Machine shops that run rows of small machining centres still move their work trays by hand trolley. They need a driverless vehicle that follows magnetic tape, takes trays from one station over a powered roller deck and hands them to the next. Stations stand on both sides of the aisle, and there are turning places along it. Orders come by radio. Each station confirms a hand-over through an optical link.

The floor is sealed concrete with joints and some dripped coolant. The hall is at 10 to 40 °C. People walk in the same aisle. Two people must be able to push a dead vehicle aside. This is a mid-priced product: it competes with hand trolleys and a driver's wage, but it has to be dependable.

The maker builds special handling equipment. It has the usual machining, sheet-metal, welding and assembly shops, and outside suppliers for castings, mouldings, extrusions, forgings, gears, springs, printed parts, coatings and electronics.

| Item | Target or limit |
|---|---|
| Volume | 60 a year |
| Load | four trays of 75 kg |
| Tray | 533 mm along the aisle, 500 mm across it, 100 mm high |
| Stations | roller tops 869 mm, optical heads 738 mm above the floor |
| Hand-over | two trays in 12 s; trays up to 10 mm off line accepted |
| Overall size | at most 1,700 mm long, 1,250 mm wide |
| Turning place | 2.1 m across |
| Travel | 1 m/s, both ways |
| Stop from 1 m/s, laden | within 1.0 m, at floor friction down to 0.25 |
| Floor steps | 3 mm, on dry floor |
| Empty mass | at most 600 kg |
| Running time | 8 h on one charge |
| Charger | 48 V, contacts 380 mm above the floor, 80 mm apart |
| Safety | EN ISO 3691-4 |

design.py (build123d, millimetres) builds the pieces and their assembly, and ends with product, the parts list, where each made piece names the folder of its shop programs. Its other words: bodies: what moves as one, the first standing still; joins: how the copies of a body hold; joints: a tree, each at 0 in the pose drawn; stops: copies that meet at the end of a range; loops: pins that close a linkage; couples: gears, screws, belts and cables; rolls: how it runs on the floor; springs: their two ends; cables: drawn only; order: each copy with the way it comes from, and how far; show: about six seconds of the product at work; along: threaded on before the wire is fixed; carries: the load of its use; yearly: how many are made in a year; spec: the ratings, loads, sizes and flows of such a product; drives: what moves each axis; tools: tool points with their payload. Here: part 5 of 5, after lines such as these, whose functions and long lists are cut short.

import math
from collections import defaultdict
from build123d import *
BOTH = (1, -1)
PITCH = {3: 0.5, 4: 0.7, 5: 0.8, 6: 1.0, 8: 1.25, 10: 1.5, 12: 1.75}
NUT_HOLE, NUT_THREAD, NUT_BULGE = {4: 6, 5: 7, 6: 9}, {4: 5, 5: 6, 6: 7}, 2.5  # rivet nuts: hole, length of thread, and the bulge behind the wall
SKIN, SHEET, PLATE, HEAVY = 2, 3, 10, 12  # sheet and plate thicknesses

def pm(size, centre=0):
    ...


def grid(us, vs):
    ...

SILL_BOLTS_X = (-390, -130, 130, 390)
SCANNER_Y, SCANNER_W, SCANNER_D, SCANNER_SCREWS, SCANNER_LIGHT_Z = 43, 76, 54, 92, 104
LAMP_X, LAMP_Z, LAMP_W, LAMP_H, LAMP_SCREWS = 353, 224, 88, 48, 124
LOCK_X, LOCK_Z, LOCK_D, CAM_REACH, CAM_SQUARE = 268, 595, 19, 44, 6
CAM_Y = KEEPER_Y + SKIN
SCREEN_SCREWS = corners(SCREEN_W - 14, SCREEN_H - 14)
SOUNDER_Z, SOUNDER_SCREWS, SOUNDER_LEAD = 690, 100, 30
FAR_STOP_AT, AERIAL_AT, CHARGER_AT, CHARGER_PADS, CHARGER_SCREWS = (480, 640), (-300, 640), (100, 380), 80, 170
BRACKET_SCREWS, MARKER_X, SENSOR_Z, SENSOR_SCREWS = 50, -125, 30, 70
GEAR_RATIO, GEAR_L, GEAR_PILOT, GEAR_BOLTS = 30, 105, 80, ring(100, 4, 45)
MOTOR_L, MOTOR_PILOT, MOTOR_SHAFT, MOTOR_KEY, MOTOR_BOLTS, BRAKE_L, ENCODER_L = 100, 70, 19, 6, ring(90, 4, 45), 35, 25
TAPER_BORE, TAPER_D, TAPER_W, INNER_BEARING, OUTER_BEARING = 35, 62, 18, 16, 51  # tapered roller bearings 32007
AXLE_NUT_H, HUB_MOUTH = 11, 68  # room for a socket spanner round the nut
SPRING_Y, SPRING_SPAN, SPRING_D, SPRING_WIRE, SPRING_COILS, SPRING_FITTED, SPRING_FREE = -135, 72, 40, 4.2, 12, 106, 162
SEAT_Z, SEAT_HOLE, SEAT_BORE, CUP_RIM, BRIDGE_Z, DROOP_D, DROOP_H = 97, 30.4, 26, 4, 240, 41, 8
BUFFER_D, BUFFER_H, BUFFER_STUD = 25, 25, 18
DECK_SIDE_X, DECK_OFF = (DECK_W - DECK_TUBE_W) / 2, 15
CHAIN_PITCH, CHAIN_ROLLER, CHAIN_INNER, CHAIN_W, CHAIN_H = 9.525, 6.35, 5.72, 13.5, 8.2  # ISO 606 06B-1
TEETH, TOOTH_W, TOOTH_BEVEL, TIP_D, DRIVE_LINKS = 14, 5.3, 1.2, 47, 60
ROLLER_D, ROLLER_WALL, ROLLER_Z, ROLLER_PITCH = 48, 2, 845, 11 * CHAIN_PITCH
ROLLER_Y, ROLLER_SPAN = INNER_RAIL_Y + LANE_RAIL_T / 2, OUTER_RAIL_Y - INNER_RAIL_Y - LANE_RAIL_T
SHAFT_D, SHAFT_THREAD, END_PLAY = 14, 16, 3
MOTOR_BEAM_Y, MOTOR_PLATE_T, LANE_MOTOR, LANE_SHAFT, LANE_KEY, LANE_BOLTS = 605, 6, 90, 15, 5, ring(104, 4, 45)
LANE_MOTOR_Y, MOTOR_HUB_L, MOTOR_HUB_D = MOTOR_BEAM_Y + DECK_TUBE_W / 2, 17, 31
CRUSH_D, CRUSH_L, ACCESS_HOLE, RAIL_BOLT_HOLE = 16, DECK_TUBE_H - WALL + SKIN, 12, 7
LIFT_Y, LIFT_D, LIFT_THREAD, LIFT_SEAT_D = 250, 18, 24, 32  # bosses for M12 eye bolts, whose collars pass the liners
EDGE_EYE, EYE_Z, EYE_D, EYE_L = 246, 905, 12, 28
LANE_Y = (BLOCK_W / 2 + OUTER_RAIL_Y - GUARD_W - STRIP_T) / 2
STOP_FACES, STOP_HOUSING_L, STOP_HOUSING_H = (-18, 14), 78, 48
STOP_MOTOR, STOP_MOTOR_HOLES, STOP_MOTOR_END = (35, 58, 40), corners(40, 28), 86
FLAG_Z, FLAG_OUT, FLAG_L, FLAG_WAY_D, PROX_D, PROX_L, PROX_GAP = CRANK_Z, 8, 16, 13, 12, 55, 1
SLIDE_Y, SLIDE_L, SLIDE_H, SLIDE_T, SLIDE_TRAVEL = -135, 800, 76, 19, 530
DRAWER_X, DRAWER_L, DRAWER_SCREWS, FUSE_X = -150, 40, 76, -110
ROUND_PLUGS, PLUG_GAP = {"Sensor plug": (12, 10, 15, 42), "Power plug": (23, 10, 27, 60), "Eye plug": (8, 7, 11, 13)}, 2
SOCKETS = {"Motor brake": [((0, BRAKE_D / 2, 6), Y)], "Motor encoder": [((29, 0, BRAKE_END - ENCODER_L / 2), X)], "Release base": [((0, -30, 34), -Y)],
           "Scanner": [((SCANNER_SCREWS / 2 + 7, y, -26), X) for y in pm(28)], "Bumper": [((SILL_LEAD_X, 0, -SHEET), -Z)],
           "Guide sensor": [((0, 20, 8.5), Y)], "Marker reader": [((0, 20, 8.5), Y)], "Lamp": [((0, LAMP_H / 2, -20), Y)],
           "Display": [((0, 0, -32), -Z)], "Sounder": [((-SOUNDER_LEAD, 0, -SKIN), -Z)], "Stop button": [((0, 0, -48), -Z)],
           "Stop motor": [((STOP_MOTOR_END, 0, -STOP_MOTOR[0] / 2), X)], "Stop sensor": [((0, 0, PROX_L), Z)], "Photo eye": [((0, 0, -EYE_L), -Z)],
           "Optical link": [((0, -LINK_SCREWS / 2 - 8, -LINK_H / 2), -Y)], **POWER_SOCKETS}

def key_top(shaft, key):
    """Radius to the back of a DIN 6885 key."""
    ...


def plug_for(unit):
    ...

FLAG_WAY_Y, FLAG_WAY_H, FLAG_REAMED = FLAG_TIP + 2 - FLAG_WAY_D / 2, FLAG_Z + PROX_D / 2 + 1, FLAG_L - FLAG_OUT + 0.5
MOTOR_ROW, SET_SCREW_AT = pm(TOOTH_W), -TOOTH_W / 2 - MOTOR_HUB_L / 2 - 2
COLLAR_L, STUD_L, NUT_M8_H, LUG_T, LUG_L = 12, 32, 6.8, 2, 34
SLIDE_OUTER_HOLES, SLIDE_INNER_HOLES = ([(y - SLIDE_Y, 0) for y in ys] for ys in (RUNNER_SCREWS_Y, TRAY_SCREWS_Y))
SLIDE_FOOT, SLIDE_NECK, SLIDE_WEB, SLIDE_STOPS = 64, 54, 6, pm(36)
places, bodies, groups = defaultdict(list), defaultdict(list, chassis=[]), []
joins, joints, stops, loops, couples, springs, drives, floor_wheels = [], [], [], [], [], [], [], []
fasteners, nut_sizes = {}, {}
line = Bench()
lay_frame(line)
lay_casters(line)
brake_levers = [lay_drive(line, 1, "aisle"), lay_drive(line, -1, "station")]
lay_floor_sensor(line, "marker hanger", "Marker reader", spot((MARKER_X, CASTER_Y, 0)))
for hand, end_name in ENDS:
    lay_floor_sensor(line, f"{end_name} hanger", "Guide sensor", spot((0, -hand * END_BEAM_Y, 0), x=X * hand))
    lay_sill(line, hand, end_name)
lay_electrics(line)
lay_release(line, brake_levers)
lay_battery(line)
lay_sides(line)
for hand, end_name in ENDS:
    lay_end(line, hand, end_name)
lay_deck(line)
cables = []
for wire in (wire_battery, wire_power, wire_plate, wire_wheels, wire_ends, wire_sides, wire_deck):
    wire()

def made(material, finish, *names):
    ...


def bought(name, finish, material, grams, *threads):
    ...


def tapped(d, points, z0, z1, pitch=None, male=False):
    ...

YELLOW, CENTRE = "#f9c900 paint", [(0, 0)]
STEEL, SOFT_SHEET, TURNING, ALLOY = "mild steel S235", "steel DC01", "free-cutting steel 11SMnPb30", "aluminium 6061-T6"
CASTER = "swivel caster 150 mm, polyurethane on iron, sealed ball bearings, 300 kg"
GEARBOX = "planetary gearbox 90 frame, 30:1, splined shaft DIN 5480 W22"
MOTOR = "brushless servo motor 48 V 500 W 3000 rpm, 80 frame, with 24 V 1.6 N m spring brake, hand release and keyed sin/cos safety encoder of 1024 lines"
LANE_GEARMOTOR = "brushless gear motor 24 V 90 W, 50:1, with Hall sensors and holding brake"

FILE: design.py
STOP_GEARMOTOR = "worm gear motor 24 V 1.1 A, 32 rpm, 3.5 N m, shaft 8 with flat, Hall pulse output, M12 socket"
ROLLER = "conveyor roller 48 x 628 on sealed ball bearings, shaft 14 tapped M8, with hardened twin sprocket 06B, 14 teeth"
SLIDE = "telescopic slide 76 x 19 x 800, travel 530 on balls, 200 kg a pair, with end stops, lock-in and lock-out latch and release tab"
RELEASE = "hand lever for two Bowden cables, with detents and a safety switch"
TAPER_BEARING, CAM_LOCK = "tapered roller bearing 32007", "quarter-turn cam lock 19 mm, with detents"
SCREEN, CHARGER, CONNECTOR = "touch screen 8 inch 24 V 7 W", "charging contact block, 2 poles, 60 V 40 A", "heavy-duty connector, 72 poles, 16 A, with locking levers"
CONTROL_CONNECTOR, CHARGE_CONNECTOR = "heavy-duty connector, 24 poles, 10 A, with locking lever", "heavy-duty connector, 2 poles, 70 A, with locking lever"
BUSH_22 = tapped(22, CENTRE, 0, -14, 1.5, True)

pieces = {
    **made(STEEL, YELLOW, "Base rail", "End beam", "Cross beam", "Caster pad", "Pivot lug", "Spring bridge", "Floor", "Battery runner", "Station runner", "Drawer bracket", "Post", "Top rail", "Top beam", "Deck pad",
           "Deck bearer", "Deck beam", "Motor plate", "Deck end", "Rear deck end", "Deck side", "Crush tube", "Lifting boss", "Gate plate", "Divider plate", "Front divider plate", "Link pad", "Lead riser", "Stop bar", "Sill", "Box cleat"),
    **made(SOFT_SHEET, YELLOW, "Aisle panel", "Station panel", "Corner box", "Control plate", "Hatch", "Front panel", "Rear panel", "Front door", "Rear door", "Door ledge", "Lock keeper", "Deck sheet", "Chain cover"),
    **made("structural steel S355", "dark grey paint", "Arm plate"),
    **made(STEEL, "dark grey paint", "Pivot tube", "Spring plate"),
    **made(STEEL, "black paint", "Handle"),
    **made(STEEL, "zinc steel", "Pin keeper", "Lock cam", "Handle plate", "Battery tray", "Clamp bar", "Stop crank"),
    **made(TURNING, "zinc steel", "Spring seat", "Spring cup", "Droop collar"),
    **made("steel C45", "blackened steel", "Hub housing", "Axle", "Bearing spacer", "Pivot pin"),
    **made("cast iron", "dark grey paint", "Wheel core"),
    **made("spring steel", "blackened steel", "Wheel spring"),
    **made("stainless steel 304", "stainless steel", "Chain guard", "Guard end", "Guard lap", "Lead shelf", "Centre cover", "Stop pin", "Scanner bezel"),
    **made(ALLOY, "aluminium", "Lane rail"),
    **made(ALLOY, "black anodised aluminium", "Stop housing"),
    **made("aluminium 5052-H32", "aluminium", "Sensor bracket", "Electrical plate"),
    **made("acetal (POM)", "black plastic", "Guide block", "Hinge washer"),
    **made("HDPE", "white plastic", "Guide strip"),
    **made("PP", "black plastic", "Front liner", "Rear liner"),
    **made("acrylic", "#2c3ea8 plastic", "Placard"),
    **made("acrylic", "#1e1012 plastic", "Window"),
    **made("FR4", "green plastic", "IO board"),
    **{name: {"bought": f"{standard} M{d}x{length}"} for name, (standard, d, length) in fasteners.items()},
    "Button screw M8x20": {"bought": "ISO7380 M8x20", "finish": "blackened steel"},
    **{name: {"bought": size} for name, size in {
        "Dowel": "ISO2338 8x20", "Lock nut M12": "ISO7040 M12", "Jam nut M12": "ISO4035 M12", "Lock nut M8": "ISO7040 M8", "Lock nut M6": "ISO7040 M6", "Lock nut M5": "ISO7040 M5", "Nut M4": "ISO4032 M4", "Nut M6": "ISO4032 M6", "Nut M8": "ISO4032 M8", "Eye nut": "ISO4035 M12x1",
        "Washer M4": "ISO7089 M4", "Washer M8": "ISO7089 M8", "Washer M10": "ISO7089 M10", "Standoff": "STANDOFF M3x12", "Crank pin": "ISO2338 6x14", "Pin flag": "ISO2338 8x16", "Sensor nut": "ISO4035 M12x1"}.items()},
    # Rivet nuts are drawn as set, without their knurl and their small flush head
    **{name: {**bought(f"knurled rivet nut M{d}, small head, for {grip} mm", "zinc steel", "steel", d - 3, tapped(d, CENTRE, -grip - NUT_BULGE, -grip - NUT_BULGE - NUT_THREAD[d])), "set": True}
       for name, (d, grip) in nut_sizes.items()},
    "Door pad": bought("self-adhesive EPDM foam strip 12 x 3", "black foam", "foam", 1),
    "Hub cap": bought("sealing cap VK 28 x 7", "black rubber", "rubber NBR", 7),
    "Hinge screw": bought("shoulder screw 6 x 6, M5", "stainless steel", "stainless steel", 6, tapped(5, CENTRE, 0, -10, male=True)),
    "Axle nut": bought("bearing lock nut GUK M35 x 1.5, self-locking by its nylon ring", "steel", "steel", 80, tapped(TAPER_BORE, CENTRE, 0, AXLE_NUT_H, 1.5)),
    "Pivot bush": bought("oil-filled sintered bronze flanged bush 20 x 26 x 25", "phosphor bronze", "sintered bronze", 42),
    # Bearings are two plain rings, the rolling elements left out
    "Wheel bearing cup": bought(TAPER_BEARING, "steel", "bearing steel", 90),
    "Wheel bearing cone": bought(TAPER_BEARING, "steel", "bearing steel", 135),
    "Shaft seal": bought("radial shaft seal 45 x 62 x 7", "black rubber", "rubber NBR", 16),
    "Tyre": bought("tread 200 x 60 of cast polyurethane resin, 93 Shore A", "#8a3a22 rubber", "polyurethane resin", 840),
    "Buffer": bought("rubber buffer 25 x 25 with M6 stud", "black rubber", "rubber NR", 24, tapped(6, CENTRE, 0, -BUFFER_STUD, male=True)),
    "Caster plate": bought(CASTER, "zinc steel", "steel", 1000),
    "Caster fork": bought(CASTER, "zinc steel", "steel", 1100),
    "Caster wheel": bought(CASTER, "#8a3a22 plastic", "polyurethane", 1900),
    "Gearbox case": bought(GEARBOX, "aluminium", "steel", 2400, tapped(8, GEAR_BOLTS, 0, -16), tapped(6, MOTOR_BOLTS, -GEAR_L, 14 - GEAR_L)),
    "Gearbox output": bought(GEARBOX, "steel", "steel", 950),
    "Gearbox input": bought(GEARBOX, "steel", "steel", 200),
    "Motor stator": bought(MOTOR, "black paint", "aluminium", 1900),
    "Motor rotor": bought(MOTOR, "steel", "steel", 750),
    "Motor brake": bought(MOTOR, "dark grey paint", "steel", 700),
    "Brake lever": bought(MOTOR, "zinc steel", "steel", 60),
    "Release base": bought(RELEASE, "zinc steel", "steel", 520),
    "Release lever": bought(RELEASE, "#c01410 plastic", "steel", 240),
    "Motor encoder": bought(MOTOR, "#b02018 plastic", "ABS", 100),
    "Lane motor": bought(LANE_GEARMOTOR, "light grey paint", "aluminium", 3100, tapped(8, LANE_BOLTS, 0, -16)),
    "Lane motor shaft": bought(LANE_GEARMOTOR, "steel", "steel", 300),
    # Each chain is closed by a connecting link, and drawn as a plain band
    "Chain loop": bought(f"roller chain 06B-1, {2 * round(ROLLER_PITCH / CHAIN_PITCH) + TEETH} links", "blackened steel", "steel", 150),
    "Drive chain": bought(f"roller chain 06B-1, {DRIVE_LINKS} links", "blackened steel", "steel", 240),
    "Roller tube": bought(ROLLER, "zinc steel", "steel", 1420),
    "Sprocket head": bought(ROLLER, "zinc steel", "steel", 270),
    "Roller shaft": bought(ROLLER, "zinc steel", "steel", 740, tapped(8, CENTRE, 0, SHAFT_THREAD), tapped(8, CENTRE, ROLLER_SPAN, ROLLER_SPAN - SHAFT_THREAD)),
    "Motor sprocket": bought("sprocket 06B-1, 14 hardened teeth, bore 15 with keyway", "blackened steel", "steel", 115,
                             [{"male": False, "d": 5, "pitch": PITCH[5], "from": [MOTOR_HUB_D / 2, 0, SET_SCREW_AT], "to": [key_top(LANE_SHAFT, LANE_KEY), 0, SET_SCREW_AT]}]),
    "Wear tape": bought("self-adhesive nylon wear tape 16 x 1", "black plastic", "PA6", 1),
    "Slot plug": bought("snap-in blanking plug for a slot 32 x 10", "black plastic", "PA6", 1),
    "Stop motor": bought(STOP_GEARMOTOR, "dark grey paint", "zinc", 350, tapped(4, STOP_MOTOR_HOLES, 0, -10)),
    "Stop motor shaft": bought(STOP_GEARMOTOR, "steel", "steel", 30),
    "Stop sensor": bought("inductive safety sensor M12, 24 V, flush, on within 3, off from 6, two monitored outputs, PL d", "stainless steel", "stainless steel", 30, tapped(PROX_D, CENTRE, 0, PROX_L, 1, True)),
    "Photo eye": bought("diffuse photo-eye sensor M12, short, 24 V, M8 socket", "black plastic", "PBT", 20, tapped(EYE_D, CENTRE, 0, -EYE_L, 1, True)),
    "Optical link": bought("optical handshake link 24 V, one line each way, M12 socket", "black plastic", "PC", 80),
    "Scanner": bought("safety laser scanner 24 V 6 W, 180 degrees, two monitored outputs, protective fields to 2 m that are switched over a safe bus, warning fields", "black plastic", "PC", 700, tapped(4, grid(pm(SCANNER_SCREWS), [0]), 0, -10)),
    "Guide sensor": bought("magnetic guide sensor, 16 Hall points, 24 V", "black paint", "aluminium", 250, tapped(4, grid(pm(SENSOR_SCREWS), [0]), 0, 10)),
    "Marker reader": bought("magnetic marker sensor 24 V", "black paint", "aluminium", 140, tapped(4, grid(pm(SENSOR_SCREWS), [0]), 0, 10)),
    "Bumper": bought("safety edge 32 x 70 on its tapped aluminium carrier, trips at 30 N, 40 of overtravel", "black rubber", "rubber EPDM", 1500, tapped(5, grid(SILL_BOLTS_X, [0]), 0, 10)),
    "Lamp": bought("oval LED lamp 24 V 2 W", "#fff6e6 plastic", "PC", 90, tapped(4, grid(pm(LAMP_SCREWS), [0]), -SKIN, -SKIN - 6)),
    "Display": bought("LED status display 24 V 3 W", "black plastic", "ABS", 160),
    "Pull": {**bought("snap-in recessed pull 68 x 116", "#b9b6bd plastic", "ABS", 30), "inside": "#26262c plastic"},
    "Lock body": bought(CAM_LOCK, "chrome", "zinc", 35, tapped(LOCK_D, CENTRE, 0, 0.2 - CAM_Y, 1, True)),
    "Lock plug": bought(CAM_LOCK, "blackened steel", "zinc", 22, tapped(4, CENTRE, 0.2 - CAM_Y - SHEET, 11 - CAM_Y - SHEET)),
    "Lock ring": bought("ring nut M19 x 1", "zinc steel", "steel", 7, tapped(LOCK_D, CENTRE, 0, 4, 1)),
    "Panel nut": bought("ring nut M22 x 1.5", "black plastic", "PA6", 3, tapped(22, CENTRE, 0, 6, 1.5)),
    "Push button": bought("push button 22 mm, 24 V", "black plastic", "PA6", 35, BUSH_22),
    "Key switch": bought("key switch 22 mm, 60 V 1 A, two positions, key free in both", "black plastic", "PA6", 60, BUSH_22),
    "Lit button": bought("lit push button 22 mm, 24 V, two make contacts", "#ff4a2a plastic", "PC", 40, BUSH_22),
    "Stop button": bought("emergency stop button 22 mm, two break contacts", "#c01410 plastic", "PA6", 60, BUSH_22),
    "Aerial": bought("puck antenna 2.4 and 5 GHz", "black plastic", "ASA", 70, BUSH_22),
    "Screen case": bought(SCREEN, "dark grey plastic", "ABS", 550, tapped(4, SCREEN_SCREWS, 0, 7.5)),
    "Screen glass": bought(SCREEN, "#d8d0e6 plastic", "glass", 90),
    "Sounder": bought("warning sounder 24 V 3 W", "black plastic", "ABS", 180, tapped(4, grid(pm(SOUNDER_SCREWS), [0]), 0, 8)),
    "Charging block": bought(CHARGER, "black plastic", "PA6", 170, tapped(5, grid(pm(CHARGER_SCREWS), [0]), 0, 11)),
    "Charging pad": bought(CHARGER, "copper", "copper", 145, tapped(8, CENTRE, 2 - COLLAR_L, -STUD_L, male=True)),
    "Cable lug": bought("insulated ring lug M8 for 10 mm2", "copper", "copper", 9),
    "Battery": bought("sealed lead-acid battery 12 V 55 Ah", "dark grey plastic", "ABS", 17000),
    "Battery pad": bought("self-adhesive EPDM foam strip 25 x 7", "black foam", "foam", 2),
    "Battery spacer": bought("self-adhesive EPDM foam strip 25 x 12", "black foam", "foam", 4),
    "Post cover": bought("insulating boot for a battery post", "black rubber", "rubber EPDM", 5),
    "Slide outer": bought(SLIDE, "zinc steel", "steel", 2600, tapped(6, SLIDE_OUTER_HOLES, 0, SLIDE_WEB)),
    "Slide inner": bought(SLIDE, "zinc steel", "steel", 2200, tapped(6, SLIDE_INNER_HOLES, SLIDE_T, SLIDE_T - 8)),
    "Battery plug": bought("drawer connector, moving half, 2 finger-safe poles, 80 V 100 A", "black plastic", "PBT", 150, tapped(5, grid(pm(DRAWER_SCREWS), [0]), 0, 10)),
    "Battery socket": bought("drawer connector, fixed half with floating contacts, 2 poles, 80 V 100 A", "black plastic", "PBT", 130, tapped(5, grid(pm(DRAWER_SCREWS), [0]), 0, 10)),
    "DIN rail": bought("top-hat rail 35 x 7.5", "zinc steel", "steel", 175),
    "Duct": bought("slotted wiring duct 40 x 60", "grey plastic", "PVC", 200),
    "Grommet": bought("rubber grommet for a 40 mm hole", "black rubber", "rubber EPDM", 6),
    "Lead grommet": bought("rubber grommet for a 25 mm hole", "black rubber", "rubber EPDM", 2),
    "Harness sleeve": bought("rubber sleeve grommet for a 35 mm hole, grip 30", "black rubber", "rubber EPDM", 7),
    "Lead sleeve": bought("rubber sleeve grommet for a 25 mm hole, grip 30", "black rubber", "rubber EPDM", 5),
    "Converter": bought("DC-DC converter 48 V to 24 V 240 W, 360 W for 3 s, rail clip", "aluminium", "aluminium", 800),
    "Fuse terminals": bought("fused terminal block 24 V, 16 ways, rail clip", "light grey plastic", "PA6", 260),
    "Safety relay": bought("configurable safety relay 24 V, PL e, 16 two-channel inputs with safety-edge evaluation, 12 safe outputs, safe bus, reset input, Ethernet, rail clip", "#e8c000 plastic", "PA6", 480),
    "Speed monitor": bought("safe speed and direction monitor 24 V 3 W, PL d, for two sin/cos encoders, each looped through to its driver, safe bus, rail clip", "#e8c000 plastic", "PA6", 160),
    "Stop relay": bought("safety contact expansion relay, coils 24 V, two force-guided contacts in series, 24 V 6 A, feedback contact, rail clip", "#e8c000 plastic", "PA6", 180),
    "Battery guard": bought("low-voltage disconnect 48 V 15 A, off under 46 V, on again at 50 V, remote switch input, 2 mA when off, rail clip", "light grey plastic", "PA6", 150),
    "Controller": bought("programmable controller 24 V 8 W with CAN, RS-485, four counter inputs and Ethernet switch, rail clip", "dark grey plastic", "PC", 480),
    "Radio": bought("wireless Ethernet client 24 V 5 W, rail clip", "#28508c paint", "aluminium", 350),
    "Converter fuse": bought("fuse 10 x 38, 10 A DC, in its holder, rail clip", "light grey plastic", "PA6", 60),
    "Charge contactor": bought("modular DC contactor, 2 poles, 60 V 40 A, coil 24 V, rail clip", "light grey plastic", "PA6", 340),
    "End bracket": bought("end bracket for top-hat rail, rail clip", "grey plastic", "PA6", 12),
    "Isolator": bought("battery isolator switch 60 V 100 A", "#b02018 plastic", "PA6", 300),
    "Main fuse": bought("fuse 80 V 60 A in its holder", "black plastic", "PA6", 120),
    "Charge fuse": bought("fuse 80 V 40 A in its holder", "black plastic", "PA6", 90),
    "Minus busbar": bought("covered busbar 150 A, 6 ways", "black plastic", "PA6", 220),
    "Contactor": bought("DC contactor 100 A, coil 24 V", "black plastic", "PA6", 400),
    "Wheel driver": bought("servo driver 48 V, 15 A rated, 35 A peak, with safe torque off", "black anodised aluminium", "aluminium", 650),
    "Lane driver": bought("brushless motor driver 24 V, 6 A rated, 10 A peak, with brake output and safe torque off", "black anodised aluminium", "aluminium", 260),
    "Deck socket": bought(CONNECTOR, "grey paint", "aluminium", 180),
    "Deck plug": bought(CONNECTOR, "grey paint", "aluminium", 260),
    "Control socket": bought(CONTROL_CONNECTOR, "grey paint", "aluminium", 90),
    "Control plug": bought(CONTROL_CONNECTOR, "grey paint", "aluminium", 130),
    "Charge socket": bought(CHARGE_CONNECTOR, "grey paint", "aluminium", 110),
    "Charge plug": bought(CHARGE_CONNECTOR, "grey paint", "aluminium", 150),
    "Service socket": bought("keyed charging socket with spring lid, 2 finger-safe poles, 70 A, and two pilot contacts", "grey paint", "aluminium", 150),
    "Sensor plug": bought("keyed cable plug M12", "black plastic", "TPU", 14),
    "Power plug": bought("keyed cable plug M23, 30 A", "steel", "zinc", 110),
    "Eye plug": bought("keyed cable plug M8, angled, with coupling nut", "black plastic", "TPU", 6),
}
for name, (size, socket_length, *_) in ROUND_PLUGS.items():
    pieces[name]["threads"] = tapped(size, CENTRE, 0, socket_length - PLUG_GAP, 1)
for unit, its_sockets in SOCKETS.items():
    size, socket_length, *_ = ROUND_PLUGS[plug_for(unit)]
    pieces[unit].setdefault("threads", []).extend({"male": True, "d": size, "pitch": 1, "from": list(point), "to": list(Vector(point) + way * socket_length)} for point, way in its_sockets)
pieces["Spring bridge"]["threads"] = tapped(12, grid(pm(SPRING_SPAN), [0]), *pm(HEAVY))
pieces["Droop collar"]["threads"] = tapped(12, CENTRE, 0, DROOP_H)
pieces["Lifting boss"]["threads"] = tapped(12, CENTRE, CRUSH_L, CRUSH_L - LIFT_THREAD)
pieces["Stop housing"]["threads"] = [{"male": False, "d": PROX_D, "pitch": 1, "from": [0, STOP_HOUSING_L / 2, FLAG_Z], "to": [0, FLAG_WAY_Y, FLAG_Z]}]

LOADED = [f"Roller tube-{k + 1}" for k in range(len(places["Roller tube"]))]
LANE_KG = 150

product = {
    "name": "Roller-deck automated guided vehicle",
    "yearly": 60,
    "pieces": pieces,
    "bodies": dict(bodies),
    "joins": joins,
    "joints": joints,
    "stops": stops,
    "loops": loops,
    "couples": couples,
    "springs": springs,
    "drives": drives,
    "cables": cables,
    "rolls": {"along": [0, -1, 0], "wheels": floor_wheels},  # it runs both ways and steers by the difference of its two drive wheels
    "tools": [{"on": "Deck sheet-1", "at": [DECK_OFF, s * LANE_Y, ROLLER_Z + ROLLER_D / 2], "payload_kg": LANE_KG} for s in BOTH],
    "carries": [{"on": LOADED, "newtons": round(2 * LANE_KG * 9.81)}],
    "order": groups + line.steps,
    "show": [
        {"move": {"roll": 900}, "seconds": 1.3},
        {"move": {"front gate crank": 180, "front divider crank": 180}, "seconds": 0.6},
        {"move": {"front lane": 720}, "seconds": 1.2, "steady": True},
        {"move": {"front gate crank": 360, "front divider crank": 360}, "seconds": 0.5},
        {"move": {"roll": 900 + 2 * LANE_Y}, "seconds": 1},
        {"move": {"rear gate crank": 180, "rear divider crank": 180}, "seconds": 0.6},
        {"move": {"rear lane": -720}, "seconds": 1.2, "steady": True},
        {"move": {"rear gate crank": 360, "rear divider crank": 360}, "seconds": 0.5},
    ],
    "spec": {"grams": 450000, "volts": 48, "run_hours": 8},
}
